We are a robotics laboratory that studies how a robot can help people in an ordinary kitchen.
We need a mobile robot with an arm and a gripping hand, built for our own experiments, two a year.

1. Carry 3 kg in the hand at any reach.
2. Pick objects up to 70 mm wide, from above, off a worktop 900 mm high and 300 mm in from its front edge. Reach door handles 1,500 mm high, 300 mm behind that edge.
3. Hold the hand still while the arm moves clear of an open door. Feel a touch anywhere along the arm, and let a person lead it by hand.
4. Drive at 0.9 m/s. Cross 15 mm door sills and 1:12 ramps. Turn on the spot in a 1,300 mm aisle with the arm drawn in.
5. Be no wider than 720 mm and weigh no more than 130 kg.
6. Not tip on a 1:12 ramp with the loaded arm held out in any direction.
7. Have an emergency stop on the robot that halts the base within 0.3 m from full speed on a dry, level floor.
8. If power fails, the arm must not fall. A person must be able to free it by hand without power.
9. Work for an hour between charges. The base's batteries must suit our 84 V, 2 A chargers, made for 73 V packs.
10. Carry our instruments: a 15 inch laptop; a computer of 122 x 300 x 106 mm (12 V, 60 W); a lidar 103 mm across and 72 mm high with a central 1/4-20 thread; and a stereo camera of 175 x 30 x 33 mm with two M3 threads 80 mm apart.
11. Accept other tools on an ISO 9409-1-50-4-M6 face.
12. Dry indoor use, IP30.
13. We repair the robots ourselves with hand tools.

This is premium research equipment. Cost matters less than performance and repair.

**Design reasoning**

**What the kitchen asks**

The hard cases are the loaded arm held level, a caster on a sill, and a stop from full speed. I size for 114 kg, or 1,120 N, the upper end of my mass estimate.

**Decisions**

1. **Two driven wheels and two casters.** A steered chassis with a 670 mm wheelbase and 45° of lock needs a circle of 1.9 m (2 x 670 / sin 45°). A balancing two-wheeler falls over when the stop cuts its power. Two driven wheels on one axle turn the robot about its own centre. The furthest point, the arm's cable at the rear, sweeps about 1.11 m.

2. **A sprung rear caster that can lock.** With two rigid casters, a 15 mm sill under the front one lifts the drive wheels 8 mm.
   - The rear caster's arm therefore rides on a vertical ball guide, 35 mm up and 20 mm down, under a 180 N gas spring.
   - The foot of a 1:12 ramp asks for 31 mm of rise (367 / 12), and the sill for 18 mm.
   - The spring is locked unless its solenoid is fed, and when locked it holds 1,500 N more. The loaded arm can so swing over the rear.

3. **A 24:1 gearbox at each wheel.** Two helical stages give 96/20 x 85/17 = 24, so a 2 N m motor gives about 45 N m after losses.
   - The ramp needs 11 N m per wheel (1,120 / 12 x 0.24 / 2).
   - Pushing the front caster up the sill needs about 29 N m, with an estimated 322 N on it: 322 N x 45/60 x 0.24 / 2. With the loaded arm held out ahead it is about 40 N m and asks a tyre friction near 0.7, so the arm is drawn in for sills.
   - At the 100 N m peak the last pinion's teeth see about 190 MPa (1,515 N / (18 x 1.5 x 0.3)), so gears and shafts are 42CrMo4.
   - Each battery feeds one board, and each board one winding of both motors. Losing one halves the torque on both sides alike.

4. **The arm stands 790 mm up.** Its shoulder axis is then 1,123 mm high. On the chassis top, at 370 mm, the wrist could go only 120 mm forward at handle height, where about 560 mm is needed. A lifting column would add a moving joint under the whole arm. I use two leaning struts of 25.4 mm square aluminium bar, doubled below the lidar shelf. The loaded arm puts about 40 N m into each, or 20 MPa at the weakest drilled section (2.0 cm³).

5. **Seven joints in two sizes.** Six joints fix the elbow once the hand is placed; the seventh lets it swing aside. The links reach 326.6 + 392.8 + 138.5 = 858 mm from shoulder to tool face.
   - Four large joints: 1.2 N m x 100 x 0.75 = 90 N m, rated 87. The payload takes 28 N m at the shoulder, and the arm's weight about 50 more by estimate.
   - Three small joints: 0.28 x 100 x 0.68 = 19 N m, rated 12. The payload takes 6.7 N m at the wrist.

6. **Strain wave gears with a hollow middle.** A planetary set with 0.1° of play would let the tool wander 1.5 mm at full reach. The hollow shaft also carries the harness. A crossed roller bearing takes the tilting load at each output.

7. **Touch is measured behind the gear.** Motor current would be simpler, but the large gear loses 30 of 120 N m, which hides a 35 N touch at full reach. A 7075 aluminium ring with four gauged spokes sits at each output. At 87 N m the large ring's spokes see about 16 MPa of shear (1.5 x 790 N / 72 mm²), a strain of 0.0006, which gauges read well.

8. **Brakes that fall in, and a key that frees them.** Without power, a spring drives a bolt between the webs of a steel star on each motor shaft. The star is clamped, not keyed. It slips at 1.3 N m in the large joints, or 130 N m at the output, which spares the gear in a sudden stop. A flat key hangs in the lidar shelf. Pushed into a slot in the covers, it wedges the bolt back; the link must be held meanwhile. In case it slips from the hand, relays on each joint's board short its motor's windings one second after the power goes, so that the gear is spared. By then the joint stands still: even while the star slips, it stops in about 0.35 s (7 kg m² by estimate x 2.6 rad/s / (130 - 78) N m). How slowly the arm then sinks, and how hard it is to push, has to be tested.

9. **One motor closes both fingers.** A pinion of 7.2 mm pitch radius drives two opposed racks: 1 N m / 7.2 mm / 2 = 69 N per finger. At a friction of 0.5, two pads hold 69 N against the 29 N payload. The fingers open to 80 mm.

10. **Two power stations for arm and computer.** They hold 600 Wh and stand on the front tray, where they are charged in place. The upper one's inverter feeds the bought arm controller; the lower one feeds the computer and tops up the upper. The base has two 73 V, 5.2 Ah batteries under its floor, which keeps their weight low.

11. **Stop first, then disconnect.** Opening the contactors at once would take away the motors' controlled braking. The safety relay first orders wheels and arm to brake, and opens the supply after 0.6 s. A 2 m/s² stop from 1 m/s takes 0.5 s and 27 N m per wheel. The stop button stands on the rear left corner of the arm plate, its top about 850 mm above the floor. On the rear caster's arm it would be only about 350 mm up, under the controller.

**Making two a year**

Moulds and dies would never pay, so every shape comes from stock or powder.
- Link frames, gearbox cases, and the hand's frame, bridge and fingers: milled 6061-T6. Cutters need open pockets and rounded corners.
- Joint housings, cups and flanges: turned 6061-T6. Each housing's bearing seat and stator bore are cut in one chucking.
- Shafts: turned 42CrMo4, hardened, with seats ground in line.
- Chassis plates and flat brackets: laser-cut aluminium, drilled and tapped where needed.
- Frame bars: sawn and drilled.
- Arm and hand covers: sintered PA12, mostly split shells. They carry no arm load.
- Bought: motors, gear sets, bearings, guides, gas spring, batteries, controller, wheels and casters.

**Assembly and repair**

1. Build the gearboxes, and the chassis ends with their boards and casters.
2. Join the ends to the floor; add batteries, contactors and drives; close the covers.
3. Bolt on struts, controller, shelf, arm plate, stop button, power stations and wheels.
4. Build and test each joint as a module.
5. Build the arm from the foot outward. Plug in the harness before each module enters its seat, and close the forearm and wrist shells on the way.
6. Fit the hand, close the other shells, and bolt the arm down with four M8 screws.
7. Connect the outside leads; test the stop and the release key.

Fuses and safety relay sit behind a rear hatch. The lid over the contactors slides out backward.

**Check against the brief**

| Need | Verdict |
|---|---|
| 3 kg | Met by estimate: about 78 of 87 N m at the shoulder; to be tested |
| Worktop, handles | Met: 333 and 395 mm past the front caster at its furthest, against 300 mm |
| 70 mm objects | Met: 80 mm |
| Elbow moves, touch, leading by hand | Provided; sensitivity to be tested |
| 0.9 m/s | Met: 1.0 m/s (240°/s x 0.24 m) |
| Sills, ramps | Torque and rise suffice with the arm drawn in over the front half, where the rear caster is freed; its drop falls short, so not yet met; to be tested |
| 1,300 mm aisle | Met: about 1.11 m |
| 720 mm wide | Met: 648 mm over the hub caps |
| 130 kg | Estimated at 100 to 114 kg; to be weighed |
| Tipping | About 14° by estimate, against 4.8°, while all wheels touch the floor; not yet met at a ramp's crest, where the rear caster needs its longer drop; to be tested |
| Stop in 0.3 m | 0.25 m calculated, which leaves 0.05 s for relay and boards to react; their delays have to be added up, and the stop tested |
| Arm holds, hand release | Provided at every joint; to be tested |
| One hour | 600 Wh / 370 W (arm 300 by estimate, computer with lidar and camera 70) = 1.6 h before losses. The upper pack alone feeds the arm for 1.0 h, so the rate of its top-up has to be worked out. The base has 759 Wh (2 x 73 V x 5.2 Ah) and needs about 94 W even up a ramp at full speed (2 x 11.2 N m x 4.2 rad/s), also before losses; to be tested |
| Chargers | 84 V suits the batteries; both charge through one socket, whose plug is still to be matched |
| Instruments | Met in size: the laptop (378 x 256 mm) lies on the controller (440 x 355 mm), the computer has its 122 x 300 x 106 mm and 12 V, the lidar its 1/4-20 screw, the camera two M3 screws 80 mm apart. The computer's four M4 threads, 90 x 240 mm apart, are assumed; the laboratory must confirm them |
| Tool face | Met: four M6 threads on a 50 mm circle round a 31.5 mm pilot bore; the flange's 6 mm dowel has an inner thread, so that a screw can pull it out for tools without a hole or slot for it |
| IP30 | Finger slot 2.3 mm, vents 2 mm and release slots 2.4 mm wide, against a 2.5 mm probe; whole robot to be probed |
| Hand-tool repair | Met for the screwed units; joint modules and gearboxes have bonded or pressed parts and are changed whole. Whether that is enough stays open until the laboratory is asked |
| Cost | Not costed |

**Weak spots**

- The rear caster has 20 mm of drop. It needs 31 mm at the crest of a ramp, and 33 mm when the drive wheels stand on a 15 mm sill, so it hangs there. The robot can then rock back if the load is behind the axle. Guide and gas spring must allow 35 mm down, which makes 70 mm of stroke instead of 55 and takes more height. Where the gas spring stands now, it can't reach higher, because the service lid slides out there, nor lower, because the caster's wheel swings there. Its new place has to be worked out.
- The wheels have no mechanical brake. Shorted motors only slow a parked robot on a slope. Each motor must get a spring-applied brake of about 1 N m, twice what the ramp asks (11 N m / 24 = 0.46 N m), with a hand release that can be reached from outside the covers, for pushing the robot. The brake's place among the leads behind the motor, and the release's way out, have to be worked out.
- The stop needs a tyre friction of about 0.39, and 0.48 with the loaded arm ahead. It has to be measured on the kitchen's floor before release; if it is lower there, the wheel boards must limit the speed.
- The stop button stands within the arm's reach, so the controller must keep the arm out of that corner.
- One large joint at full torque and speed gives 228 W, so the 600 W controller must slow the arm when several work hard.

The model below still lacks the wheel brakes and the longer caster drop. Both must be in it before it is released.

design.py (build123d, millimetres) builds the pieces and their assembly, and ends with product, the parts list, where each made piece names the folder of its shop programs. Its other words: bodies: what moves as one, the first standing still; joins: how the copies of a body hold; joints: a tree, each at 0 in the pose drawn; stops: copies that meet at the end of a range; couples: gears, screws, belts and cables; rolls: how it runs on the floor; cables: drawn only; order: each copy with the way it comes from, and how far; show: about six seconds of the product at work; along: threaded on before the wire is fixed; yearly: how many are made in a year; spec: the ratings, loads, sizes and flows of such a product; drives: what moves each axis; tools: tool points with their payload. Part 1 of 5:

FILE: design.py
"""Kitchen mobile manipulator: a seven-axis torque-sensing arm with a two-finger hand, on a two-wheel carrier with two casters."""
import math
from functools import cache
from types import SimpleNamespace as Sizes

from build123d import *


# ---------------------------------------------------------------- axes
FOOT_AT = (-27, 0, 790)
SHOULDER_HEIGHT, UPPER_ARM, ELBOW_OFFSET, FOREARM, WRIST_OFFSET, FLANGE_FACE = 333, 316, 82.5, 384, 88, 107
AXES = [((0, 0, SHOULDER_HEIGHT), 0), ((0, 0, 0), -90), ((0, -UPPER_ARM, 0), 90), ((ELBOW_OFFSET, 0, 0), 90),
        ((-ELBOW_OFFSET, FOREARM, 0), -90), ((0, 0, 0), 90), ((WRIST_OFFSET, 0, 0), 90)]  # shift and tilt from link to link
POSE = (-9, 22, 26, -93, -5, 115, 94)
LIMITS = [(-166, 166), (-101, 101), (-166, 166), (-176, -4), (-166, 166), (-1, 215), (-166, 166)]
OUTPUT_FACE = (-184, 16, -86, 16, -219, 5, 58)  # along each axis, from the link's origin
CLOCKED, RATIO = (0, 0, 0, 0, 180, 180, 0), 100  # how each module is turned in its frame; its gear ratio
STROKE, OPEN = 40, 38

# ---------------------------------------------------------------- joint modules; depths run back from the output face
LARGE = Sizes(name="Large", d=85, gear_d=85, post_circle=76, flange_d=101, hub_d=90, count=6, turn=0,
              link=Sizes(m=5, circle=75, length=12), centre=Sizes(m=5, circle=34, length=30, count=8), stack=Sizes(m=4, circle=75, length=40, seat=15), mount=Sizes(m=4, circle=93, length=20),
              ring_hub=46, ring_rim=64, spoke=9, race=62, bore=20, cup=63, cup_boss=44, pilot=66,
              ring=10, bearing=28, boss=31, clamp=37, gear=38, teeth=46, housing=48, stator=58.5, stator_end=81, plate=82, housing_end=84, plate_rim=87, plate_end=92, board=100, tube_end=108, floor=111, bottom=122,
              stator_d=69, rotor_d=41, shaft_d=20, shaft_bore=15.5, shaft_middle=23, tube_d=14, ball=(20, 23.8, 32, 7), seal=(26, 4), nose_seal=(18, 24, 3),
              plate_boss=68, magnet_d=14, magnet_at=26, star_r=29, star_seat=18, disc_spring=(28, 460), lead_d=4, lead_at=31.2,
              loop_at=20, plug_at=28, bus_plug=(20, -8), gauge_plug=22,
              seat=Sizes(m=6, across=(-22, 0, 22), off=26, dowel=(5, 16), dowels=((-11, 26), (11, 26))), window=(66, 22), hub_t=10, lug=Sizes(m=6, half=28, inner=10, face=24, top=33, spots=((-17, 17), (17, 17), (0, 26))))
SMALL = Sizes(name="Small", d=62, gear_d=60, post_circle=56, flange_d=78, hub_d=67, count=4, turn=45,
              link=Sizes(m=4, circle=53, length=10), centre=Sizes(m=3, circle=24, length=25, count=6), stack=Sizes(m=3, circle=54, length=30, seat=14), mount=Sizes(m=3, circle=70, length=20),
              ring_hub=32, ring_rim=45, spoke=5, race=46, bore=14, cup=45, cup_boss=32, pilot=48,
              ring=8, bearing=22, boss=24, clamp=29.5, gear=30, teeth=36, housing=38, stator=45.5, stator_end=60.5, plate=61.5, housing_end=63.5, plate_rim=66, plate_end=71, board=79, tube_end=87, floor=88, bottom=98,
              stator_d=50, rotor_d=29, shaft_d=15, shaft_bore=11, shaft_middle=17.5, tube_d=10, ball=(15, 17.9, 24, 5), seal=(21, 3), nose_seal=(13, 19, 3),
              plate_boss=49.4, magnet_d=11, magnet_at=18.3, star_r=20.5, star_seat=13, disc_spring=(22, 145), lead_d=3, lead_at=22.2,
              loop_at=14, plug_at=20, bus_plug=(15, -8), gauge_plug=20,
              seat=Sizes(m=5, across=(-11, 11), off=22, dowel=(4, 12), dowels=((0, -22), (0, 22))), window=(56, 20), hub_t=8, lug=Sizes(m=5, half=14, inner=6, face=16, top=28, spots=((-8, 18), (8, 18))))
MODULES = [LARGE] * 4 + [SMALL] * 3
PILOT, FIT, GLUE, PRESS, LEAD_IN = 2, 0.05, 0.04, 0.03, 0.5  # depth of a register; play of a register, of a bonded seat; interference; chamfer
SEAT, SLIDE, END_FLOAT = 0.01, 0.02, 0.2  # interference of a bearing on its shaft (k5); play of the ring that stands still (H7); end play of a gearbox shaft
DOWEL_TRAVEL = 1  # of the second dowel of a pair, in its slot
STAR_T, STAR_WEB, CODE_RING_T, BOARD_T, STANDOFF, STANDOFF_STUD, STANDOFF_FLATS = 2, 40, 3, 1.6, 13, 8, 5
BOLT_D, PLUNGER_D, BOLT_STROKE = 5, 6, 3
DISC_SPRING_T, RING_NUT_T, RING_NUT_PITCH, TUBE_BUSH_L, PLUG_H = 0.8, 2.2, 0.5, 3, 1.6  # the last: from the board to the lead of a plug that lies flat
POSTS, MAGNET_ANGLE, LEAD_ANGLE = (90, 210, 330), 270, 150
BOLT_TAB = Sizes(w=3, t=2, out=5.6, bevel=0.8, notch=4)  # the bolt's hand release; it stands so far out of the end plate's boss, through a notch
RELEASE_KEY = Sizes(w=8, t=2, point=5, length=42, bow=20, play=0.4, behind=1, port=8.5)  # it goes in so far behind the end plate; port: the hole for it in a cup
# The harness is a laced bundle: four AWG 20 FEP cores, two for each pole, round the bus pair. Two cores go on to the hand.
CORE_D, PAIR_D, HARNESS_D, POLE_PITCH = 1.3, 1.8, 4.4, 2
LIGHT_PLUG, KEYPAD_PLUG, TOOL_PLUG = (-2, -19), (-5, -22), (16, 12.5)  # the first on the large board, the others on the small one

# ---------------------------------------------------------------- link frames
WEB_HALF, WEB_T, PLATE_T, FORE_PLATE_T, BEAM_T, WRIST_PLATE_T, WRIST_NECK_T = 30, 18, 20, 16, 34, 10, 22
FORE_LEDGE = Sizes(t=14, back=18, front=24, reach=30, hole=10)  # the seat of the fifth cup, from that axis
UPPER_HEAD = Sizes(reach=33, tip=8, bevel=5, t=12, flat=14, root=45, blank=49, groove=8.5)  # the bracket under the third cup: its reach past that axis, its thicknesses, and the radius of the harness's groove
SHOULDER_STAY, SHOULDER_PEG, PEG = (-30, -54), (-30, -87), (5, 5)  # y, z of the screw that holds each shoulder shell to its frame, and of the peg that keeps it from turning; the peg's diameter and length
TAIL_ANGLE, TAIL_ABOVE, TAIL_BELOW = 37, 14, 24  # the elbow frames' tail
ELBOW_STAYS, ELBOW_STAY_Y, WRIST_STAYS = [(66, TAIL_ABOVE), (96, TAIL_ABOVE), (66, -TAIL_BELOW)], 28, (-90, -22.5)  # shell screws: along and across the tail; along the axis; round the wrist's ring
BEAM_LUG, BEAM_SEAT, BEAM_END, BEAM_TUNNEL = (16, 32), (93, 109), 30, (6, 16)  # y of the faces at the lug and under the sixth cup; z of its end; depth and width of the harness's way
BEAM_BACK, BEAM_BELLY = [(32, -190), (58, -166), (76, -139), (90, -113), (100, -87), (109, -58)], [(93, -40), (82, -58), (75, -83), (65, -107), (50, -133), (30, -157), (16, -172)]
BEAM_STAYS, CAP_STAYS = [(45, -163), (76, -102), (99, -63)], (-35, -49)
FOOT_FLANGE, FOOT_BOSS, FOOT_R = 8, 27, 71.5
FOOT_WING, FOOT_TAIL, FOOT_BOLTS = (-16, 95), (-154, 54), [(x, side * y) for x, y in ((-24, 80), (-139, 43)) for side in (-1, 1)]
FOOT_STAYS, FOOT_LOCATORS = [(45, -38), (45, 38), (-132, 0)], [(-95, -58), (-95, 58)]

# ---------------------------------------------------------------- skins
WALL, SEAM, BARREL_R, WRIST_R, RING_POINTS = 2.5, 0.5, 55, 44, 60  # the wall, and the bosses behind the screws
# inner y, z; outer y, z; half width; fullness inside, outside
SHOULDER_ROWS = [(55, -191.5, -55, -191.5, 55, 2, 2), (55, -165, -55, -165, 55, 2, 2), (55, -138, -56, -140, 55, 2, 2), (55, -117, -59, -120, 55, 2, 2),
                 (49, -101, -64, -103, 55, 2, 2), (34, -91, -71, -88, 55, 2, 2), (18, -83, -81, -74, 55, 2.1, 2.1), (6, -75, -94, -60, 55, 2.2, 2),
                 (-1, -68, -111, -47, 55, 2.3, 1.9), (-4, -64, -129, -28, 55, 2.3, 2.1), (-5.4, -61.5, -139, 0, 55, 2.3, 2.6), (-5.8, -59.5, -136, 30, 55, 2.2, 2.7),
                 (-5.6, -58, -122, 50, 55, 2.1, 2.2), (-5, -56.8, -97, 55, 55, 2, 2), (-4, -55.8, -62, 55, 55, 2, 2), (-2.4, -55.2, -31, 55, 55, 2, 2), (-0.5, -55, -0.5, 55, 55, 2, 2)]
SHOULDER_DOME = Sizes(crown=129, r=70, arc=54, skirt=(40, 25))  # it caps the barrel, and meets it in a crease; skirt: length and slope of the cone that runs on into the limb
SHOULDER_PINS = [(49.5, -170), (-49.5, -170), (21, -91), (-70, -79), (-115, 20), (-60, 49.5), (-5.5, 49.5)]
ELBOW_ROWS = [(55, -123.5, -55, -123.5, 55, 2, 2), (55, -108, -55, -100, 55, 2, 2), (56, -97, -55, -74, 55, 2, 2), (59, -88, -51, -51, 55, 2, 2.1), (64, -79, -39, -33, 54, 2.1, 2.3),
              (70, -71, -20, -23, 52, 2.2, 2.4), (77, -63, 2, -19, 49, 2.3, 2.4), (84, -55, 22, -12, 45, 2.3, 2.3), (91, -46, 40, 0, 40, 2.2, 2.2), (98, -35, 58, 15, 33, 2.2, 2.2)]
ELBOW_HEADING, ELBOW_BLEND, ELBOW_BARREL, ELBOW_LID_R, ELBOW_CROWN = 28, 20, 78, 34, 111
CHEEK_R = BARREL_R + 1.5  # the hollow in which the next link's barrel turns
ELBOW_PINS = [(49.5, -102), (-49.5, -102), (-39, -45)]
BUMPER_ROWS = [(78, 55, 64, 2, 0), (86, 53.8, 65, 2, 0), (96, 49, 61, 2, 0), (104, 42.5, 51, 2, 0), (109, 36, 38, 2, 0)]  # as the foot's rows
VENT = Sizes(angles=(-22, 0, 22), x=(-53, -48), width=13, grille=95, slit=2, pitch=3.4, throat=91)  # up to the throat the slits open inward
FOREARM_ROWS = [(55, -259.5, -55, -259.5, 55, 2, 2), (55, -240, -55, -240, 55, 2, 2), (53, -220, -56, -220, 54, 2, 2), (38, -197, -60, -200, 51, 2, 2), (8, -175, -66, -180, 45, 2, 2.1),
                (-20, -155, -74, -162, 38, 2.1, 2.3), (-42, -132, -85, -141, 32, 2.3, 2.5), (-56, -106, -98, -116, 29, 2.4, 2.6), (-65, -82, -110, -88, 29, 2.4, 2.7),
                (-68, -63, -120, -58, 33, 2.4, 2.8), (-65, -52, -128, -25, 40, 2.3, 3), (-61, -47, -130, 8, 44, 2.2, 3.2), (-56, -45, -124, 32, 44, 2.1, 2.8),
                (-51, -44.3, -106, 43, 44, 2, 2.2), (-44, -44, -80, 44, 44, 2, 2), (-36, -44, -53, 44, 44, 2, 2), (-27.2, -44, -27.2, 44, 44, 2, 2)]
FOREARM_PINS = [(49.5, -240), (-49.5, -240), (-18, -191), (48, 38.8), (48, -38.8)]
FOREARM_CAP = [(100, -142), (79, -130), (87, -114), (97, -88), (106, -58), (111, -25), (112, 60)]  # y, z of the line on which the bumper sits
FOREARM_LID = [(0, 24), (17, 17), (23, 0), (16, -28), (10, -60), (8, -100), (0, -113)]  # x, z of half its outline
# height; radius ahead and beside; length of the tail; its fullness; its lean
FOOT_ROWS = [(8, 70, 148, 2.8, 0), (20, 66, 147, 2.8, 0), (42, 61.5, 141, 2.7, 0), (60, 59, 129, 2.5, 0), (80, 57, 103, 2.2, 0), (100, 56, 74, 2, 0), (114, 55, 59, 2, 0), (126, 55, 55, 2, 0), (140.5, 55, 55, 2, 0)]
FLANK = [(-4, 84), (-19, 55.5), (-160, 28)]  # x, y of the flat that is cut into each side of the foot
FOOT_PINS = [(side * y, z) for y, z in ((49.5, 132), (52.5, 76), (61, 16)) for side in (1, -1)]
FOOT_SOCKETS = [(-1, 19, 58), (-1, 19, 30), (1, 38, 28), (1, 70, 30)]  # side, distance along the flank, height
MAIN_SOCKET = (-1, 58, 46)
LIGHT_GUIDE, LIGHT_WINDOW = [(0.2, 3), (17, 3), (8, 38), (5.5, 72), (0.2, 72)], [(0.8, 15), (9, 15), (5.4, 30), (3.1, 45), (0.8, 45)]  # from the corner of the flank: along the slanted wall, up
LIGHT_STRIP = Sizes(at=(2, 30), w=5, length=34, t=1.4)  # behind the window
WRIST_ROWS = [(-51, 44, 44, 2, 0), (-45, 44, 46, 2, 0), (-34, 44, 58, 2, 4), (-10, 44, 76, 2, 9), (20, 44, 84, 2, 11), (38, 44, 80, 2, 11), (50, 44, 64, 2, 8), (62, 43.5, 50, 2, 3), (72, 42, 43, 2, 0), (79, 37, 37, 2, 0), (82, 30, 30, 2, 0)]
WRIST_SEAM, WRIST_CAP, WRIST_CROWN, WRIST_NOSE, WRIST_NOSE_R, WRIST_CORNER_R = -15, 38, 56, 72, 29, 16
WRIST_PINS, KEYPAD_D = [(126.5, -6), (125.5, 52), (50, 52), (-36, 14)], 50
GRIP = Sizes(start=4.2, end=45, reach=82, width=72, nose=16, body=66, stay=30, socket=18, rake=4, key_at=52.5, key=(22, 5))  # from the last output face
HAND_ROWS = [(1, 194, 54, 12), (3, 201, 60, 14), (9, 204, 63, 15), (30, 203, 59, 14), (58, 199, 51, 13), (64, 196, 47, 12), (66, 190, 41, 10)]  # z, length, width, corner

# ---------------------------------------------------------------- hand mechanism, z from the flange face
ISO_FLANGE = Sizes(d=63, circle=50, pilot=31.5, pin=6, pin_length=16)  # ISO 9409-1-50-4-M6
COUPLING, DECK, POST_AT, POST_HALF, HAND_STAY = (48, 88, 10), (35, 41), 37, 12, 24
HAND_MODULE, HAND_TEETH, RACK_Z, FINGER_ROOT, RAIL_AT, RAIL, CARRIAGE_AT = 0.8, 18, 51, 58.3, 12.5, (-30, 50), -10
RAIL_HOLES, CARRIAGE_HOLES = (-20, 0, 20, 40), [(RAIL_AT + x, CARRIAGE_AT + y) for x in (7.5, -7.5) for y in (-8, 8)]  # MGN9H
RAIL_SCREWS, CARRIAGE_SCREWS, FINGER_SCREWS, HAND_MOTOR_SCREWS = RAIL_HOLES[:2], CARRIAGE_HOLES[:2], (12.5, 20), [(0, -11), (0, 11)]
HAND_MOTOR_L, LEDGE, FINGER_SEAT = 27, 3, 3.7  # the rack is screwed down by its ledge; depth of the heads of the finger's screws
MOTOR_SHAFT, MOTOR_FLAT, PINION_Z, PINION_W = 4, 1.5, RACK_Z + 3.5, 6  # diameter; from the axis to the flat; middle and width of the teeth
FINGER_FRONT, FINGER_BACK, FINGER_TIP, FINGER_W, PAD_T = 9, 24, 112, 18, 3
BRIDGE = Sizes(low=58.8, top=63.8, half=18, end=73, window=11.5, screws=[(x, y) for x in (-12.5, 12.5) for y in (-68.5, 68.5)])  # it carries the pinion's outer bearing
PINION_BEARING, SLOT_COVER, FINGER_TUNNEL, FINGER_PLAY = (8, 9.6, 14, 4), (14.2, 1), (15, 3), 0.4  # MR148; width and thickness of the strip that closes the fingers' slot, and of its way through each finger
HAND_BOARD_POSTS, HAND_MOTOR_PLUG, HAND_ENCODER_PLUG = [(-16, -57), (16, -57)], (-14, -70), (0, -50)

# ---------------------------------------------------------------- carrier
WHEEL_R, TRACK, TYRE_W, RIM_R, DISC_R, DISC_Y, DISC_T = 240, 544, 90, 178, 181, 304, 8
DASHES, DASH_FROM, DASH_TO, DASH_W, DISC_CENTRE_R, CAP_SLOT = 9, 104, 166, 9, 80, 35
CASTER_R, CASTER_TRAIL, CASTER_TOP, CASTER_X, CASTER_BOLTS = 75, 35, 185, (-332, 337), [(x, y) for x in (-24, 24) for y in (-33, 33)]
BOX = Sizes(x=225, y=185, floor=155, top=367, wall=10, sheet=5, cover=3, skirt=122, reach=260)
END_SCREWS, DECK_SCREWS = (180, 250, 320), [(x, y) for x in (-220, 220) for y in (-160, -55, 55, 160)]
BATTERY, BATTERY_X, BATTERY_SEAT, BATTERY_BOLTS = (190, 357, 58), 105, 11, [(x, y) for x in (-75, 75) for y in (-85, 85)]
DRIVE_BOARD, DRIVE_BOARD_AT = (110, 80), (110, 240)
DRIVE_BOARD_POSTS = [(x * (DRIVE_BOARD[0] / 2 - 5), y * (DRIVE_BOARD[1] / 2 - 5)) for x in (-1, 1) for y in (-1, 1)]
DRIVE_PLUGS = {"battery": (0, -2), "A motor": (-20, 32), "B motor": (20, 32), "A sensors": (-35, 34), "B sensors": (35, 34), "inertial unit": (36, -33), "contactor": (-36, -33),
               "laptop": (-20, -33), "enable": (0, -33), "stop": (20, -33), "standby": (-49, -18), "lock": (49, -18)}
FLOOR_UNITS = {"Inertial unit": [(0, 0)], "Contactor": [(0, -68), (0, 68)]}  # each has two screws
UNIT_HEIGHTS, UNIT_FOOT, UNIT_HALF = {"Inertial unit": 30, "Contactor": 48, "Safety relay": 38, "Fuse holder": 30}, 3.5, 20
# Fuses and safety relay stand on a panel behind a hatch in the rear wall; over the contactors, the cover's rear part slides out backward
HATCH = Sizes(y=129, z=240, opening=(70, 128), plate=(98, 136), screws=(43, 38), posts=(22, 73), panel=(72, 160), spacer=30)  # screws and posts: from its middle
PANEL_UNITS, COVER_SEAM, SEAM_SCREW = {"Fuse holder": (-42, 0), "Safety relay": (42,)}, 51, 19  # heights above the hatch's middle; x of the cover's seam, and from there to its screws
REAR_PORTS, CHARGE_PORT = [(-150, 322), (-110, 322), (-70, 322), (112, 338)], (150, 338)
CASTER_ARM = Sizes(nose=-392, top=285, width=80, web=10, back=18)
# The rear caster's arm rides on an upright ball guide, so that the drive wheels keep the floor on ramps and sills. A gas spring presses it down and damps it,
# and locks it whenever the base stands, brakes hard or loses power. It is drawn on a level floor
CASTER_RISE, CASTER_DROP = 35, 20
CASTER_RAIL = Sizes(width=20, height=17.5, low=168, length=160, bolts=(188, 248, 308))  # HGR20T
CASTER_CARRIAGE = Sizes(z=235, length=77.5, width=63, body=44, height=30, gap=4.6, flange=10, bolts=(26.5, 20))  # HGW20CC
GAS_SPRING = Sizes(x=-250, low=148, high=352, eye=(18, 24), tube=(22, 162, 270), rod=8, piston=240, head=308, solenoid=(20, 44, 323))  # eye: diameter, width; tube: diameter, from, to; solenoid: diameter, reach, height
SPRING_LINK = Sizes(t=12.7, top=282, rear=-275, bolts=(198, 272), post_top=364, post_bolts=(328, 353))
WHEEL_WEB, WHEEL_SLEEVE, WHEEL_WASHER = 8, (8.4, 14), (8.4, 24, 2)  # the wheel screws clamp steel sleeves, not the plastic web
TRAY = Sizes(front=385, half=142, t=15, bolts=(-120, -40, 40, 120))
TRAY_GUSSET = Sizes(y=134, t=12.7, reach=55, height=70, wall_bolts=(22, 57), tray_bolts=(23, 43), scallop=17)  # from the corner of wall and tray; it is cut away round the pack's outlet
PACK, PACK_X, PACK_INSERTS, UPRIGHT = (125, 230, 150), 308, (62, 113), Sizes(top=476, t=12.7, spare=24)
OUTLET = Sizes(x=34, z=36, d=20, depth=10, plug=36)  # the packs' round sockets, and the length of their plugs
# Gearbox: x, y about the axle, z outward from the side plate's inner face
HELIX, BACKLASH, FIRST, SECOND = 15, 0.1, Sizes(m=1, pinion=20, wheel=96, z=-52, b=12), Sizes(m=1.5, pinion=17, wheel=85, z=-33, b=18)
LAY_ANGLE, LID_T, CASE_FLOOR, CASE_BACK, CASE_WALL, BELL, MOTOR_CIRCLE = 30, 20, -60, -76, 11, 40, 87
BEARINGS = {"6005": (25, 32, 47, 12), "6002": (15, 20.4, 32, 9), "6001": (12, 17.1, 28, 8)}  # bore, inner ring, outside, width
AXLE = Sizes(d=25, hub_d=20, washer=3, hub=55, flange=77, face=87, nut=100, cap=108, end=128, thread=16, circle=100)
GEARBOX_MOUNT, LID_PILOT, BELL_PILOT, GEARBOX_WEB = 45, 60, 20, 6
SEALING_CAP = (20, 4)  # diameter and height; it shuts the bore through which an anvil backs the lay shaft

# ---------------------------------------------------------------- frame of perforated inch bar
BAR, BAR_Y, LEAN, STRUT_TOP_X, STRUT_FIRST, STRUT_HOLES = 25.4, 195, 18, -73, 13.5, 18
ARM_PLATE, ARM_PLATE_X, RAIL_L = (254, 456, 12.7), -80, 203.2
STOP_AT = (-157, 167)  # x, y of the stop button, on the arm plate's rear left corner
SHELF_HOLE, SUPPORT_HOLE, DOUBLER_FIRST = 7, 12, 8  # which of the strut's holes
SUPPORT = Sizes(rear=-295, front=52, low=424, high=462.1, post=(-215, -170), hole=8.5, slot=32, slots=(-263, -215, -154))
SHEET, GUSSET_T, WRAP_HOLE, WRAP_CABLE, STOP_CABLE = 3, 6, 5, (-3, -19.5), (3, -16.5)
CONTROLLER, CONTROLLER_X, CONTROLLER_BOLTS = (355, 440, 89), -241, (-239, -110)
LAPTOP, LAPTOP_X, STRAP_X = (256, 378, 30), -285, -268
COMPUTER, COMPUTER_X, SPACER_L = (122, 300, 106), 117, 54
LIDAR_X, LIDAR_D, LIDAR_H, PEDESTAL_H, CAMERA, CAMERA_X = 37, 103, 72, 12, (33, 175, 30), 110

# ---------------------------------------------------------------- screws: pitch, head diameter, key, clearance hole, counterbore
SCREWS = {2: (0.4, 3.8, 1.5, 2.4, 4.3), 3: (0.5, 5.5, 2.5, 3.4, 6), 4: (0.7, 7, 3, 4.5, 7.6), 5: (0.8, 8.5, 4, 5.5, 9.5), 6: (1, 10, 5, 6.6, 11), 8: (1.25, 13, 6, 9, 14)}
PIN_SEAT, STAY_SEAT = 3.5, 3  # shell under the head of a tapping screw, of a frame screw
PIN_WELL, PIN_GRIP, LIP = 6, 11, 1  # the sunk hole at each end of a tapping screw; the length of its pilot; the thinnest edge of a shell

# ---------------------------------------------------------------- sizes that follow
COS_HELIX = math.cos(math.radians(HELIX))
RACK_LINE, RACK_PITCH, RACK_GAPS = HAND_MODULE * HAND_TEETH / 2, math.pi * HAND_MODULE, (-18, 2)
PINION_TOP, TUNNEL_AT = BRIDGE.low + PINION_BEARING[3], BRIDGE.top + SLOT_COVER[1] / 2
RAIL_TOP = FOOT_AT[2] - ARM_PLATE[2]
STRUT_TOP = RAIL_TOP - BAR


def polar(r, angle, about=(0, 0)):
    return (about[0] + r * math.cos(math.radians(angle)), about[1] + r * math.sin(math.radians(angle)))


def circle_of(d, count, turn=0, about=(0, 0)):
    return [polar(d / 2, turn + 360 * k / count, about) for k in range(count)]


def corners(half, about=(0, 0)):
    return [(about[0] + x * half[0], about[1] + y * half[1]) for x in (-1, 1) for y in (-1, 1)]


def bolts(size, which, turn=0):
    """A bolt circle of a joint module."""
    return circle_of(which.circle, size.count, size.turn + turn)


def strut_hole(k, behind=0):
    """x, z of a hole in the strut, or in the doubler that lies behind it."""
    return polar(behind * BAR, LEAN + 180, polar(STRUT_FIRST + k * BAR, LEAN - 90, (STRUT_TOP_X, STRUT_TOP)))


def facing(origin, z, x=None):
    """The place at origin whose Z points along z."""
    return Location(Plane(origin, x_dir=x or ((0, 1, 0) if abs(Vector(z).normalized().X) > 0.9 else Vector(0, 1, 0).cross(Vector(z)) if abs(Vector(z).normalized().Y) < 0.9 else (1, 0, 0)), z_dir=z))


def up(z, spots=((0, 0),)):
    return [Pos(x, y, z) for x, y in spots]


def down(z, spots=((0, 0),)):
    return [Pos(x, y, z) * Rot(180, 0, 0) for x, y in spots]


LAY_AT = polar(SECOND.m * (SECOND.pinion + SECOND.wheel) / 2 / COS_HELIX, LAY_ANGLE)
INPUT_AT = polar(FIRST.m * (FIRST.pinion + FIRST.wheel) / 2 / COS_HELIX, 0, LAY_AT)
SHAFTS = [((0, 0), "6005", 70), (LAY_AT, "6002", 53), (INPUT_AT, "6001", 30)]  # place, bearings, radius of the room for its gear
LID_SCREWS = [polar(r + CASE_WALL / 2, a, at) for (at, _, r), turns in zip(SHAFTS, ((130, 205, 280), (95,), (-45, 45))) for a in turns]
LID_DOWELS = [polar(SHAFTS[0][2] + CASE_WALL / 2, 168), polar(SHAFTS[2][2] + CASE_WALL / 2 + 4, 0, INPUT_AT)]
SHELF_X, SHELF_RAIL_Z = strut_hole(SHELF_HOLE)
SHELF_TOP = SHELF_RAIL_Z + BAR / 2 + SHEET
FRAME_BOLTS = [strut_hole(k, behind) for k in (STRUT_HOLES - 2, STRUT_HOLES - 1) for behind in (0, 1)]
POST_BOLTS = [(x, z) for x in SUPPORT.post for z in (345, 434)]
GUSSET_BOLTS = [*[(ARM_PLATE_X + k * BAR, STRUT_TOP + BAR / 2) for k in (-2, -1, 1, 2)], *map(strut_hole, range(4))]
INNER_Y, PACK_FACE, UPRIGHT_Y = BAR_Y - BAR / 2, PACK[1] / 2 - 2, (PACK[1] + UPRIGHT.t) / 2
TRAY_TOP, PACK_BOLTS = CASTER_TOP + TRAY.t, [k * PACK[2] + z for k in (0, 1) for z in PACK_INSERTS]
SHELF_BOLTS = [(SHELF_X, SHELF_RAIL_Z), (SHELF_X - BAR, SHELF_RAIL_Z)]  # into the strut and into its doubler
CASTER_HEEL = -BOX.x - CASTER_CARRIAGE.height
CARRIAGE_BOLTS = corners(CASTER_CARRIAGE.bolts, (0, CASTER_CARRIAGE.z))
LINK_BOLTS = [(CASTER_HEEL - CASTER_ARM.back / 2, z) for z in SPRING_LINK.bolts]
SPRING_Y = CASTER_ARM.width / 2 + SPRING_LINK.t + GAS_SPRING.eye[1] / 2
COMPUTER_BOLTS = [(COMPUTER_X + x, y) for x in (-45, 45) for y in (-120, 120)]
CAMERA_BOLTS = [(SHELF_X + RAIL_L / 2 - 10, y) for y in (-62, 62)]
KEY_HOME = (LIDAR_X - 10, 75)  # the release key hangs in a slot of the shelf


# ================================================================ features
def turn(profile, mode=Mode.ADD, at=Location()):
    """Revolves corners (diameter, z[, chamfer]) about Z."""
    corners, points = [Vector(c[0] / 2, c[1]) for c in profile], []
    for k, (corner, given) in enumerate(zip(corners, profile)):
        beside = (corners[k - 1], corners[(k + 1) % len(corners)])
        points += [corner + (other - corner).normalized() * given[2] for other in beside] if len(given) > 2 else [corner]
    with BuildSketch(Plane(at * Rot(90, 0, 0))) as section:
        Polygon(*points, align=None)
    revolve(section.sketch, Axis(at), mode=mode)


def ring(inner, outer, z0, z1, mode=Mode.ADD, at=Location(), edge=None):
    broken = (edge,) if edge else ()
    turn([(inner, z0, *broken[:bool(inner)]), (outer, z0, *broken), (outer, z1, *broken), (inner, z1, *broken[:bool(inner)])], mode, at)


def block(x, y, z, mode=Mode.ADD, corner=0, at=Location()):
    """A block between these limits; its edges along Z may be rounded."""
    with BuildSketch(Plane(at * Pos(sum(x) / 2, sum(y) / 2, min(z)))) as plan:
        sides = abs(x[1] - x[0]), abs(y[1] - y[0])
        RectangleRounded(*sides, corner) if corner else Rectangle(*sides)
    extrude(plan.sketch, abs(z[1] - z[0]), mode=mode)


def slab(points, z0, z1, mode=Mode.ADD, corner=0, at=Location()):
    with BuildSketch(Plane(at * Pos(0, 0, z0))) as plan:
        Polygon(*points, align=None)
        if corner:
            fillet(plan.vertices(), corner)
    extrude(plan.sketch, z1 - z0, dir=Plane(at).z_dir, mode=mode)


def belt(circles):
    """The outline drawn tight round circles (centre, radius), given anticlockwise."""
    normals = [math.degrees(math.atan2(b[1] - a[1], b[0] - a[0]) - math.acos((r - s) / math.dist(a, b))) for (a, r), (b, s) in zip(circles, circles[1:] + circles[:1])]
    with BuildSketch() as plan:
        with BuildLine():
            for k, (at, r) in enumerate(circles):
                CenterArc(at, r, normals[k - 1], (normals[k] - normals[k - 1]) % 360)
                after, s = circles[(k + 1) % len(circles)]
                Line(polar(r, normals[k], at), polar(s, normals[k], after))
        make_face()
    return plan.sketch


@cache
def cutter(profile):
    with BuildPart() as tool:
        turn(profile)
    return tool.part


def sink(places, *steps, point=False, mode=Mode.SUBTRACT):
    """Holes along -Z of each place, in steps (diameter, depth); point: the last ends in a drill's cone."""
    profile, last = [(0, 0)], 0
    for d, depth in steps:
        profile, last = profile + [(d, -last), (d, -depth)], depth
    with Locations(*places):
        add(cutter((*profile, (0, -last - point * 0.3 * steps[-1][0]))), mode=mode)


def bore(place, d, depth):
    """A bore that fits, along -Z of its place, with a lead-in."""
    turn([(0, 0), (d + 2 * LEAD_IN, 0), (d, -LEAD_IN), (d, -depth), (0, -depth)], Mode.SUBTRACT, place)


def spigot(place, d, height):
    turn([(0, 0), (d - FIT, 0), (d - FIT, height, LEAD_IN), (0, height)], at=place)


def clear(places, m, depth, head=0):
    """Clearance holes for screws, counterbored so deep for their heads."""
    sink(places, *([(SCREWS[m][4], head)] if head else []), (SCREWS[m][3], depth))


def tap(places, m, depth, blind=True):
    """Tapped holes; a blind one is drilled three pitches deeper."""
    pitch = SCREWS[m][0]
    sink(places, (m, depth), *([(m - pitch, depth + 3 * pitch)] if blind else []), point=blind)


def toothed(module, teeth, helix, z, width):
    """An involute gear about Z, its middle at z, where one tooth is centred on +X."""
    slant, pressure = math.cos(math.radians(helix)), math.radians(20)
    pitch, angle = module * teeth / slant / 2, math.atan(math.tan(pressure) / slant)
    base, root, tip = pitch * math.cos(angle), pitch - 1.25 * module, pitch + module
    involute = lambda r: math.tan(a := math.acos(min(base / r, 1))) - a
    half = lambda r: math.degrees((math.pi * module - BACKLASH) / slant / 4 / pitch + involute(pitch) - involute(r))
    radii = [root + (tip - root) * k / 5 for k in range(6)]
    twist = math.degrees(width * math.tan(math.radians(helix)) / pitch)
    with BuildSketch(Plane.XY.offset(z - width / 2)) as plan:
        with BuildLine():
            for k in range(teeth):
                middle, step = 360 * k / teeth - twist / 2, 360 / teeth
                for side in (-1, 1):
                    Spline(*[polar(r, middle + side * half(r)) for r in radii])
                ThreePointArc(polar(tip, middle - half(tip)), polar(tip, middle), polar(tip, middle + half(tip)))
                Line(polar(root, middle + half(root)), polar(root, middle + step - half(root)))
        make_face()
    if helix:
        add(Solid.extrude_linear_with_rotation(plan.sketch.face(), (0, 0, z - width / 2), (0, 0, width), twist))
    else:
        extrude(plan.sketch, width, dir=(0, 0, 1))


# ================================================================ sculpted skins
def even(rows, count=100):
    """Rows at even steps, on curves that pass through the given ones and never overshoot them."""
    steps = [math.dist(a, b) for a, b in zip(rows, rows[1:])]
    rates = [[(v - u) / h for u, v in zip(a, b)] for a, b, h in zip(rows, rows[1:], steps)]
    slopes = [rates[0], *([2 * p * q / (p + q) if p * q > 0 else 0 for p, q in zip(a, b)] for a, b in zip(rates, rates[1:])), rates[-1]]
    out = []
    for i in range(count):
        s, k = i * sum(steps) / (count - 1), 0
        while k < len(steps) - 1 and s > steps[k]:
            s, k = s - steps[k], k + 1
        t, h = s / steps[k], steps[k]
        out.append([(1 + 2 * t) * (1 - t) ** 2 * a + t * (1 - t) ** 2 * h * p + t * t * (3 - 2 * t) * b + t * t * (t - 1) * h * q
                    for a, b, p, q in zip(rows[k], rows[k + 1], slopes[k], slopes[k + 1])])
    return out


def oval(widest, ends, fullness, across, first=170):
    """Points of a section that reaches from its widest line to both ends; fullness 2 is an ellipse, 3 is full. first: the angle at which they start."""
    points = []
    for k in range(RING_POINTS):
        c, s = polar(1, first + 360 * k / RING_POINTS)
        end, full = ends[c > 0], fullness[c > 0]
        reach = (abs(c) ** full + abs(s) ** full) ** (-1 / full)
        points.append(widest + (end - widest) * abs(c) * reach + across * s * reach)
    return points


def bent(rows, **start):
    """Sections of a limb that bends in the YZ plane."""
    return [oval(Vector(0, (a + c) / 2, (b + d) / 2), (Vector(0, a, b), Vector(0, c, d)), full, Vector(half, 0, 0), **start) for a, b, c, d, half, *full in even(rows)]


def stacked(rows):
    """Sections of an upright barrel with a tail toward -X."""
    sections = []
    for z, r, tail, full, lean in even(rows):
        points = oval(Vector(0, 0, z), (Vector(r, 0, z), Vector(-tail, 0, z)), (2, full), Vector(0, r, 0))
        sections.append([p + Vector(0, lean * (min(p.X, 0) / tail) ** 2, 0) for p in points])
    return sections


def middle_of(points):
    return sum(points, Vector()) / len(points)


def inside(sections, past=(1, 1)):
    """Sections of the room, one wall inside these; past: how far it runs beyond each end."""
    rooms = []
    for i, points in enumerate(sections):
        before, after = sections[max(i - 1, 0)], sections[min(i + 1, len(sections) - 1)]
        normals = [(points[(k + 1) % RING_POINTS] - points[k - 1]).cross(after[k] - before[k]).normalized() for k in range(RING_POINTS)]
        way = math.copysign(WALL, sum(n.dot(middle_of(points) - p) for n, p in zip(normals[::10], points[::10])))
        rooms.append([p + n * way for p, n in zip(points, normals)])
    for end, near, beyond in ((0, 1, past[0]), (-1, -2, past[1])):
        rim = sections[end]
        out = (rim[20] - rim[0]).cross(rim[40] - rim[0]).normalized()
        out *= math.copysign(1, out.dot(middle_of(rim) - middle_of(sections[near])))
        rooms[end] = [p + out * (beyond - out.dot(p - rim[0])) for p in rooms[end]]
    return rooms


def lofted(sections):
    """The solid whose skin runs smoothly through the sections; its two ends are flat."""
    skin = Face.make_surface_from_array_of_points([[*points, points[0]] for points in sections], tol=0.08, min_deg=3, max_deg=3)
    return Solid(Shell([skin, *(Face(Wire([rim])) for rim in skin.edges() if rim.is_closed)])).fix()


def release_depth(s):
    return s.plate_end + RELEASE_KEY.behind


def release_at(k):
    """Where the release key meets axis k, from the link's origin."""
    return OUTPUT_FACE[k] - release_depth(MODULES[k])


def key_slot(place, span, wall=0, mode=Mode.SUBTRACT):
    """The release key's slot along Z of its place, or with a wall the guide round it. It is too narrow for a 2.5 mm probe"""
    x, y = ((size + RELEASE_KEY.play) / 2 + wall for size in (RELEASE_KEY.w, RELEASE_KEY.t))
    block((-x, x), (-y, y), span, mode, at=place)


def lip_notch(outer, well, floor):
    """Where a sunk hole along Z of its place grazes the skin, a round notch opens the lip that would run out thinner than LIP"""
    leaves = lambda at: max(((at.inverse() * Pos(spot)).position.Z, Vector(heading(at.inverse(), normal))) for spot, normal in outer.find_intersection_points(Axis(at)))
    _, normal = leaves(well)
    if normal.Z < math.sqrt(0.5):
        outward, width = well * Rot(0, 0, math.degrees(math.atan2(normal.Y, normal.X))), PIN_WELL - 0.4
        start = max(leaves(outward * Pos(PIN_WELL / 2 + LIP, 0))[0], floor + 0.5)
        with BuildSketch(Plane(outward * Pos(0, 0, start + 15) * ALONG_X)) as notch:
            SlotOverall(30, width, rotation=90)
        extrude(notch.sketch, PIN_WELL, mode=Mode.SUBTRACT)


def hollowed(outer, room, pins=(), stays=(), pegs=(), slots=()):
    """A shell with its bosses. Pins: tapping screws across the split; stays: screws into the frame, and pegs: studs that enter it, each placed on the frame's face;
    slots: for the release key, each placed at its guide's inner end."""
    with BuildPart() as free:
        add(room)
        for place in pins:
            ring(0, 8.4, -60, 60, Mode.SUBTRACT, place)
        for place in stays:
            ring(0, 9.4, 0, 60, Mode.SUBTRACT, place)
        for place in pegs:
            turn([(0, -PEG[1]), (PEG[0], -PEG[1], LEAD_IN), (PEG[0], 0.3), (9.4, 0.3), (9.4, 60), (0, 60)], Mode.SUBTRACT, place)
        for place in slots:
            key_slot(place, (0, 18), 2)
    with BuildPart() as shell:
        add(outer)
        add(free.part, mode=Mode.SUBTRACT)
        for place in slots:
            key_slot(place, (-1, 20))
        for place in pins:
            turn([(0, 70), (PIN_WELL, 70), (PIN_WELL, PIN_SEAT), (3.2, PIN_SEAT), (3.2, 0), (2.3, 0), (2.3, -PIN_GRIP), (PIN_WELL, -PIN_GRIP), (PIN_WELL, -70), (0, -70)], Mode.SUBTRACT, place)
        if stays:
            sink([place * Pos(0, 0, 70) for place in stays], (6.2, 70 - STAY_SEAT), (3.4, 71))
    with BuildPart() as notched:
        add(shell.part.fix())
        for place in pins:
            lip_notch(outer, place, PIN_SEAT)
            lip_notch(outer, place * Rot(180, 0, 0), PIN_GRIP)
    return notched.part


def across_x(spots, x=0, side=1):
    return [facing((side * x, y, z), (side, 0, 0)) for y, z in spots]


def half_of(shell, side):
    with BuildPart() as half:
        add(shell)
        block((0, side * 300), (-300, 300), (-300, 300), Mode.INTERSECT)
    return half.part


# ================================================================ shells and caps: moulded in series, printed at this number
ALONG_Y, ALONG_X = Rot(-90, 0, 0), facing((0, 0, 0), (1, 0, 0))  # Z along +Y; Z along +X with X along +Y
LARGE_GUIDE, SMALL_GUIDE = LARGE.hub_d / 2 + 1, SMALL.hub_d / 2 + 1
# Each axis has a release slot in the shell round its motor. Where two links wear the same shell, a label marks the slot that serves
RELEASE_SLOTS = [facing((0, -LARGE_GUIDE, SHOULDER_HEIGHT + release_at(0)), (0, -1, 0), (0, 0, 1)), facing((0, release_at(1), LARGE_GUIDE), (0, 0, 1), (0, 1, 0)),
                 facing((0, LARGE_GUIDE, -UPPER_ARM - release_at(2)), (0, 1, 0), (0, 0, 1)), facing((ELBOW_OFFSET, -release_at(3), -LARGE_GUIDE), (0, 0, -1), (0, 1, 0)),
                 facing((0, -LARGE_GUIDE, -FOREARM - release_at(4)), (0, -1, 0), (0, 0, 1)), facing((0, -release_at(5), SMALL_GUIDE), (0, 0, 1), (0, 1, 0)),
                 facing((WRIST_OFFSET, -release_at(6), -SMALL_GUIDE), (0, 0, -1), (0, 1, 0))]


def flank(side, along=0, z=0):
    """A place on the flat of the foot's side, Z outward."""
    start, end = (Vector(x, side * y, z) for x, y in FLANK[1:])
    run = (end - start).normalized()
    return facing(start + run * along, Vector(run.Y, -run.X, 0) * side, run * side)


def light_wall(side):
    """A place at the foot of the slanted wall that carries the status light, Z outward and Y upward."""
    outer, inner = (Vector(x, side * y, FOOT_FLANGE) for x, y in FLANK[:2])
    run = (inner - outer).normalized()
    return facing(inner, Vector(run.Y, -run.X, 0) * side, run * side)


def light_seat(side):
    return light_wall(side) * Pos(-side * LIGHT_STRIP.at[0], LIGHT_STRIP.at[1], 0.3 - WALL)


def cut_flanks(wall):
    for side in (-1, 1):
        with BuildSketch() as plan:
            Polygon(*[(x, side * y) for x, y in [*FLANK, (FLANK[2][0], 130), (FLANK[0][0], 130)][::-side]], align=None)
            if wall:
                offset(amount=wall, kind=Kind.INTERSECTION)
        extrude(plan.sketch, 200, both=True, mode=Mode.SUBTRACT)


@cache
def foot_shell():
    sections = stacked(FOOT_ROWS)
    with BuildPart() as outer:
        add(lofted(sections))
        cut_flanks(0)
    with BuildPart() as room:
        add(lofted(inside(sections)))
        cut_flanks(WALL)
        for x, y in FOOT_STAYS:
            block((-4.5, 40), (-4.5, 4.5), (0, 24), Mode.SUBTRACT, 3, Pos(x, y) * Rot(0, 0, math.degrees(math.atan2(y, x))))
    with BuildPart() as shell:
        add(hollowed(outer.part, room.part, across_x(FOOT_PINS), slots=RELEASE_SLOTS[:1]))
        block((-300, 300), (-300, 300), (0, FOOT_FLANGE), Mode.SUBTRACT)
        sink(down(FOOT_FLANGE, FOOT_STAYS), (2.3, 12))
        sink([flank(*at) for at in FOOT_SOCKETS], (12.4, 2 * WALL))
        sink([flank(*MAIN_SOCKET)], (20.4, 2 * WALL))
        for side in (-1, 1):
            x, y = LIGHT_STRIP.w / 2 + 0.2, LIGHT_STRIP.length / 2 + 0.2
            slab([(-side * along, z) for along, z in LIGHT_WINDOW], -2 * WALL, 1, Mode.SUBTRACT, at=light_wall(side))
            block((-x, x), (-y, y), (-8, 0), Mode.SUBTRACT, at=light_seat(side))
    return shell.part


def make_foot_shell(side):
    return half_of(foot_shell(), side)


def make_light_guide(side):
    with BuildPart() as guide:
        slab([(-side * x, y) for x, y in LIGHT_GUIDE], 0, 2, corner=1)
    return guide.part


def make_light_strip():
    """Its three diodes shine along +Z, through the window into the opal guide."""
    with BuildPart() as strip:
        Box(LIGHT_STRIP.w, LIGHT_STRIP.length, LIGHT_STRIP.t, align=(Align.CENTER, Align.CENTER, Align.MAX))
    return strip.part


def shoulder_stays(spot=SHOULDER_STAY):
    return [*across_x([spot], WEB_HALF), *across_x([spot], WEB_HALF, -1)]


def domed(sections, wall):
    dome, r = SHOULDER_DOME, SHOULDER_DOME.r - wall
    centre = (0, dome.r - dome.crown)
    rim = polar(*dome.skirt, polar(r, dome.arc - 90, centre))
    with BuildPart() as body:
        add(lofted(sections))
        with BuildSketch():
            with BuildLine():
                cap = CenterArc(centre, r, -90, dome.arc)
                Polyline(cap @ 1, rim, (rim[0], -2 * dome.crown), (0, -2 * dome.crown), cap @ 0)
            make_face()
        revolve(axis=Axis.Y, mode=Mode.SUBTRACT)
    return body.part


@cache
def shoulder_shell():
    sections = bent(SHOULDER_ROWS)
    return hollowed(domed(sections, 0), domed(inside(sections), WALL), across_x(SHOULDER_PINS), shoulder_stays(), shoulder_stays(SHOULDER_PEG), RELEASE_SLOTS[1:3])


def make_shoulder_shell(side):
    """Links 1 and 2 wear the same two halves."""
    return half_of(shoulder_shell(), side)


ELBOW_AXIS = Pos(ELBOW_OFFSET, 0, 0) * ALONG_Y
ELBOW_CAP = ELBOW_AXIS * Rot(0, 0, -TAIL_ANGLE)
TAIL = Pos(ELBOW_OFFSET, 0, 0) * Rot(0, -TAIL_ANGLE, 0)  # X runs up the tail to the elbow's axis


def elbow_pins():
    return [facing((x, 0, z), (0, -1, 0)) for x, z in ELBOW_PINS]


def elbow_stays():
    return [TAIL * Pos(-along, ELBOW_STAY_Y, off) * Rot(180 * (off < 0), 0, 0) for along, off in ELBOW_STAYS]


def round_elbow(body, r):
    """The edges in which the limb meets a cylinder about the elbow's axis."""
    return [edge for edge in body.edges().filter_by(GeomType.BSPLINE) if abs(math.hypot((edge @ 0.5).X - ELBOW_OFFSET, (edge @ 0.5).Z) - r) < 0.1]


@cache
def elbow_shell():
    sections, heading = bent(ELBOW_ROWS, first=200), Rot(0, 0, ELBOW_HEADING - 90)
    with BuildPart() as outer:
        add(heading * lofted(sections))
        ring(0, 2 * BARREL_R, -60, 130, at=ELBOW_AXIS * Rot(0, 0, 120))
        fillet(round_elbow(outer, BARREL_R), ELBOW_BLEND)
        ring(0, 2 * CHEEK_R, -70, SEAM, Mode.SUBTRACT, ELBOW_AXIS)
        ring(0, 2 * BARREL_R + 40, ELBOW_BARREL, 140, Mode.SUBTRACT, ELBOW_AXIS)
    with BuildPart() as room:
        add(heading * lofted(inside(sections)))
        ring(0, 2 * (CHEEK_R + WALL), -70, 0, Mode.SUBTRACT, ELBOW_AXIS)
        ring(0, 2 * (BARREL_R - WALL), -1, 100, at=ELBOW_AXIS)
        ring(0, 2 * (BARREL_R - WALL + 0.95), ELBOW_BARREL - 7, ELBOW_BARREL - 3, at=ELBOW_AXIS)  # groove for the bumper's bead
    return hollowed(outer.part, room.part, elbow_pins(), elbow_stays(), slots=RELEASE_SLOTS[3:5])


def make_elbow_shell(side):
    """Links 3 and 4 wear the same two halves: one holds the barrel, the other's cheek lies against the next link's barrel."""
    with BuildPart() as half:
        add(elbow_shell())
        block((-200, 200), (0, side * 200), (-200, 200), Mode.INTERSECT)
        if side < 0:
            fillet(round_elbow(half, CHEEK_R), LIP / 2)  # the cheek's rim ends round, not in a feather edge
    return half.part

def make_elbow_bumper():
    """A ring with a hood toward -X, in which three vents lie, each with a sunk grille. The guide of the release slot keeps it from turning."""
    lip, seat, top = 2 * (BARREL_R - WALL) - 0.3, BUMPER_ROWS[0][0], BUMPER_ROWS[-1][0]
    with BuildPart() as bumper:
        add(lofted(stacked(BUMPER_ROWS)))
        turn([(0, seat), (lip, seat), (lip, seat - 3.1), (lip + 1.8, seat - 3.1), (lip + 1.8, seat - 3.8), (lip - 0.6, seat - 6.5), (0, seat - 6.5)])
        turn([(0, seat - 7), (lip - 4, seat - 7), (lip - 4, seat + 4), (lip - 13, seat + 17), (2 * ELBOW_LID_R - 4, top - 4), (2 * ELBOW_LID_R - 4, top - 2.5),
              (2 * ELBOW_LID_R + 0.2, top - 2.5), (2 * ELBOW_LID_R + 0.2, top + 1), (0, top + 1)], Mode.SUBTRACT)
        for angle in VENT.angles:
            block(VENT.x, (-VENT.width / 2, VENT.width / 2), (VENT.grille, top), Mode.SUBTRACT, 2, Rot(0, 0, angle))
            for y in (-VENT.pitch, 0, VENT.pitch):
                block((VENT.x[0] + 0.3, VENT.x[1] - 0.3), (y - VENT.slit / 2, y + VENT.slit / 2), (seat + 3, top), Mode.SUBTRACT, at=Rot(0, 0, angle))
                block((VENT.x[0] + 0.3, -ELBOW_LID_R), (y - VENT.slit / 2, y + VENT.slit / 2), (seat + 3, VENT.throat), Mode.SUBTRACT, at=Rot(0, 0, angle))
        slot, rim = ELBOW_CAP.inverse() * RELEASE_SLOTS[3], seat + release_at(3)
        block((rim, 6.2), (-3.2, 3.2), (0, 6), at=slot)
        block((-8, rim), (-3.4, 3.4), (0, 12), Mode.SUBTRACT, at=slot)
        key_slot(slot, (-1, 20))
    return bumper.part


def make_elbow_lid():
    seat = ELBOW_CROWN - 4.5
    with BuildPart() as lid:
        with BuildSketch(Plane.XZ):
            with BuildLine():
                crown = TangentArc((0, ELBOW_CROWN), (ELBOW_LID_R, seat + 2.5), tangent=(1, 0))
                Polyline(crown @ 1, (ELBOW_LID_R, seat), (ELBOW_LID_R - 3, seat), (ELBOW_LID_R - 5, seat + 1.2), (0, seat + 2), crown @ 0)
            make_face()
        revolve(axis=Axis.Z)
        sink(up(ELBOW_CROWN, [(10, 8)]), (2.4, 6))  # a hook pulls the cap off by this hole
    return lid.part


def beam_stays():
    return [*across_x(BEAM_STAYS, BEAM_T / 2), *across_x(BEAM_STAYS, BEAM_T / 2, -1)]


def cap_stays():
    return [Pos(0, BEAM_SEAT[1], z) * ALONG_Y for z in CAP_STAYS]


@cache
def forearm_shell():
    sections, about = bent(FOREARM_ROWS), Rot(0, 0, 180)
    return hollowed(about * lofted(sections), about * lofted(inside(sections)), across_x(FOREARM_PINS), beam_stays() + cap_stays(), slots=RELEASE_SLOTS[5:6])


def forearm_cap(mode):
    slab([*FOREARM_CAP, (200, FOREARM_CAP[-1][1]), (200, FOREARM_CAP[0][1])], -100, 100, mode, at=ALONG_X)


def forearm_lid(mode, play=0):
    points = [*FOREARM_LID, *[(-x, z) for x, z in FOREARM_LID[-2:0:-1]]]
    with BuildSketch(Plane.XZ) as plan:
        with BuildLine():
            Spline(*[(x + math.copysign(play, x) * bool(x), z + math.copysign(play, z) * (not x)) for x, z in points], periodic=True)
        make_face()
    extrude(plan.sketch, 200, dir=(0, 1, 0), mode=mode)


def make_forearm_shell(side):
    with BuildPart() as shell:
        add(half_of(forearm_shell(), side))
        forearm_cap(Mode.SUBTRACT)
        sink([at * Pos(0, 0, 9) for at in cap_stays()], (10, 9))
    return shell.part


def make_forearm_bumper():
    with BuildPart() as bumper:
        add(forearm_shell())
        forearm_cap(Mode.INTERSECT)
        forearm_lid(Mode.SUBTRACT, 0.1)
    return bumper.part


def make_forearm_lid():
    with BuildPart() as lid:
        add(forearm_shell())
        forearm_cap(Mode.INTERSECT)
        forearm_lid(Mode.INTERSECT)
    return lid.part


def wrist_outline(less=0):
    """The egg of the wrist's cap, so much smaller all round."""
    r, (x, y) = WRIST_CORNER_R, (WRIST_NOSE - WRIST_CORNER_R, WRIST_NOSE_R - WRIST_CORNER_R)
    return belt([((0, 0), WRIST_R - less), ((x, -y), r - less), ((x, y), r - less)])


def wrist_lid_outline(more=0):
    return belt([((5, 0), 25 + more), ((44, -8), 12 + more), ((44, 8), 12 + more)])


def wrist_stays():
    return [Pos(WRIST_OFFSET, -SMALL.lug.face - WRIST_PLATE_T / 2, 0) * Rot(0, 90 - angle, 0) * Pos(0, 0, SMALL.flange_d / 2) for angle in WRIST_STAYS]


@cache
def wrist_shell():
    sections, barrel = stacked(WRIST_ROWS), Pos(WRIST_OFFSET, 0, 0) * ALONG_Y
    sections = [[Vector(p.X, -p.Y, p.Z) for p in points] for points in sections]
    with BuildPart() as outer:
        add(barrel * lofted(sections))
        extrude(Pos(0, 0, WRIST_SEAM + SEAM) * wrist_outline(), WRIST_CAP - WRIST_SEAM - SEAM)
        extrude(Pos(0, 0, WRIST_CAP) * wrist_outline(-0.3), 30, mode=Mode.SUBTRACT)
        ring(0, 2 * WRIST_R + 2, -60, WRIST_SEAM + SEAM, Mode.SUBTRACT)
    with BuildPart() as room:
        add(barrel * lofted(inside(sections, (1, -2))))
        ring(0, 2 * (WRIST_R + WALL) + 2, -60, WRIST_SEAM + SEAM + WALL, Mode.SUBTRACT)
        extrude(Pos(0, 0, WRIST_SEAM + SEAM + WALL) * wrist_outline(WALL), WRIST_CAP - WRIST_SEAM - SEAM - 2 * WALL)
        extrude(Pos(0, 0, WRIST_CAP - WALL) * wrist_outline(-WALL), 30, mode=Mode.SUBTRACT)
        extrude(Pos(0, 0, WRIST_CAP - 2 * WALL) * wrist_outline(5), 30)
        ring(0, SMALL.flange_d - 1, -30, 0)
        ring(0, SMALL.flange_d + 1, -40, -14, at=barrel)
        ring(0, KEYPAD_D, 70, 90, at=barrel)
    with BuildPart() as shell:
        add(hollowed(outer.part, room.part, up(0, WRIST_PINS), wrist_stays(), slots=RELEASE_SLOTS[6:]))
        with BuildSketch(Plane.XY.offset(WRIST_CAP - 6)):  # the boss under the cap ends below its bead
            add(wrist_outline(WALL + 0.3))
            with Locations(WRIST_PINS[-1]):
                Circle(4.6, mode=Mode.INTERSECT)
        extrude(amount=7, mode=Mode.SUBTRACT)
        ring(0, SMALL.flange_d - 1.4, -30, WRIST_SEAM + 3.5, Mode.SUBTRACT)  # room for the heads of the module's screws
    return shell.part


def make_wrist_shell(side):
    with BuildPart() as half:
        add(wrist_shell())
        block((-200, 200), (-200, 200), (0, side * 100), Mode.INTERSECT)
    return half.part


def make_wrist_bumper():
    top = WRIST_CROWN - 1
    with BuildPart() as bumper:
        loft([Pos(0, 0, z) * wrist_outline(less) for z, less in ((WRIST_CAP, 0), (WRIST_CAP + 7, 1.5), (WRIST_CAP + 13, 6), (top, 13))])
        extrude(Pos(0, 0, WRIST_CAP) * wrist_outline(5.15), -WALL - 0.1)  # lip
        loft([Pos(0, 0, WRIST_CAP - WALL - z) * wrist_outline(less) for z, less in ((0.1, 4.25), (0.6, 4.25), (2.2, 5.4))], ruled=True)  # bead
        loft([Pos(0, 0, z) * wrist_outline(less) for z, less in ((WRIST_CAP - 6, 7), (WRIST_CAP + 6, 7), (top - 5, 13))], ruled=True, mode=Mode.SUBTRACT)
        extrude(Pos(0, 0, top) * wrist_lid_outline(-2), -10, mode=Mode.SUBTRACT)
        extrude(Pos(0, 0, top) * wrist_lid_outline(0.1), -2, mode=Mode.SUBTRACT)
    return bumper.part


def make_wrist_lid():
    with BuildPart() as lid:
        extrude(Pos(0, 0, WRIST_CROWN) * wrist_lid_outline(), -3)
        fillet(lid.edges().group_by(Axis.Z)[-1], 1)
    return lid.part


def make_keypad():
    """The guiding keypad: a ring-shaped key in the middle of four buttons. Its groove takes the shell's rim."""
    top = WRIST_ROWS[-1][0]
    with BuildPart() as pad:
        turn([(0, top - 4), (KEYPAD_D + 3, top - 4), (KEYPAD_D + 3, top - 2.1), (KEYPAD_D - 0.2, top - 2.1), (KEYPAD_D - 0.2, top), (KEYPAD_D + 6, top), (KEYPAD_D + 6, top + 2, 1), (0, top + 2)])
        for at in up(top + 2, circle_of(40, 4, 45)):
            ring(0, 10, 0, 0.8, at=at)
        ring(8, 24, top + 2, top + 2.8)
    return pad.part


def grip_stays():
    return across_x([(0, GRIP.stay)], GRIP.body / 2) + across_x([(0, GRIP.stay)], GRIP.body / 2, -1)


GRIP_BUTTONS = [facing((side * GRIP.width / 2, GRIP.reach - GRIP.nose - 4, GRIP.end - GRIP.nose), (side, 0, 0)) for side in (-1, 1)]
GRIP_SOCKET = facing((0, -WRIST_R, GRIP.socket), (0, -1, 0))
GRIP_KEY = facing((0, GRIP.key_at, GRIP.end - 2 * GRIP.nose - GRIP.rake * (1 - GRIP.key_at / GRIP.reach)), (0, GRIP.rake, -GRIP.reach), (1, 0, 0))


def make_grip_shell():
    def body(less):
        with BuildPart() as solid:
            ring(0, 2 * (WRIST_R - less), GRIP.start - less, GRIP.end - less)
            fillet(solid.edges().group_by(Axis.Z)[-1], 5 - less)
            with BuildSketch(Plane.YZ) as side:
                low, high, nose = GRIP.end - 2 * GRIP.nose + less, GRIP.end - 1 - less, GRIP.reach - less
                Polygon((0, low - GRIP.rake), (nose, low), (nose, high), (0, high), align=None)
                fillet(side.vertices().group_by(Axis.X)[-1], GRIP.nose - 2 - less)
            with BuildPart(mode=Mode.PRIVATE) as bar:
                extrude(side.sketch, GRIP.width / 2 - less, both=True)
                fillet([e for e in bar.edges() if abs(e.center().X) > GRIP.width / 2 - less - 0.1 and e.center().Y > 1], 4 - less)
            add(bar.part)
        return solid.part
    with BuildPart() as shell:
        add(hollowed(body(0), body(WALL), stays=grip_stays()))
        ring(0, GRIP.body + 0.4, GRIP.end - 6, GRIP.end + 1, Mode.SUBTRACT)
        with BuildSketch(Plane(GRIP_KEY)):
            SlotOverall(*GRIP.key)
        extrude(amount=2 * WALL, both=True, mode=Mode.SUBTRACT)
        sink(GRIP_BUTTONS, (12.2, 5))
        sink([GRIP_SOCKET], (8.2, 5))
    return shell.part


def hand_stays():
    spots = [(-POST_AT, HAND_STAY), (POST_AT, HAND_STAY)]
    return across_x(spots, POST_HALF) + across_x(spots, POST_HALF, -1)


HAND_PORT = (0, -72)
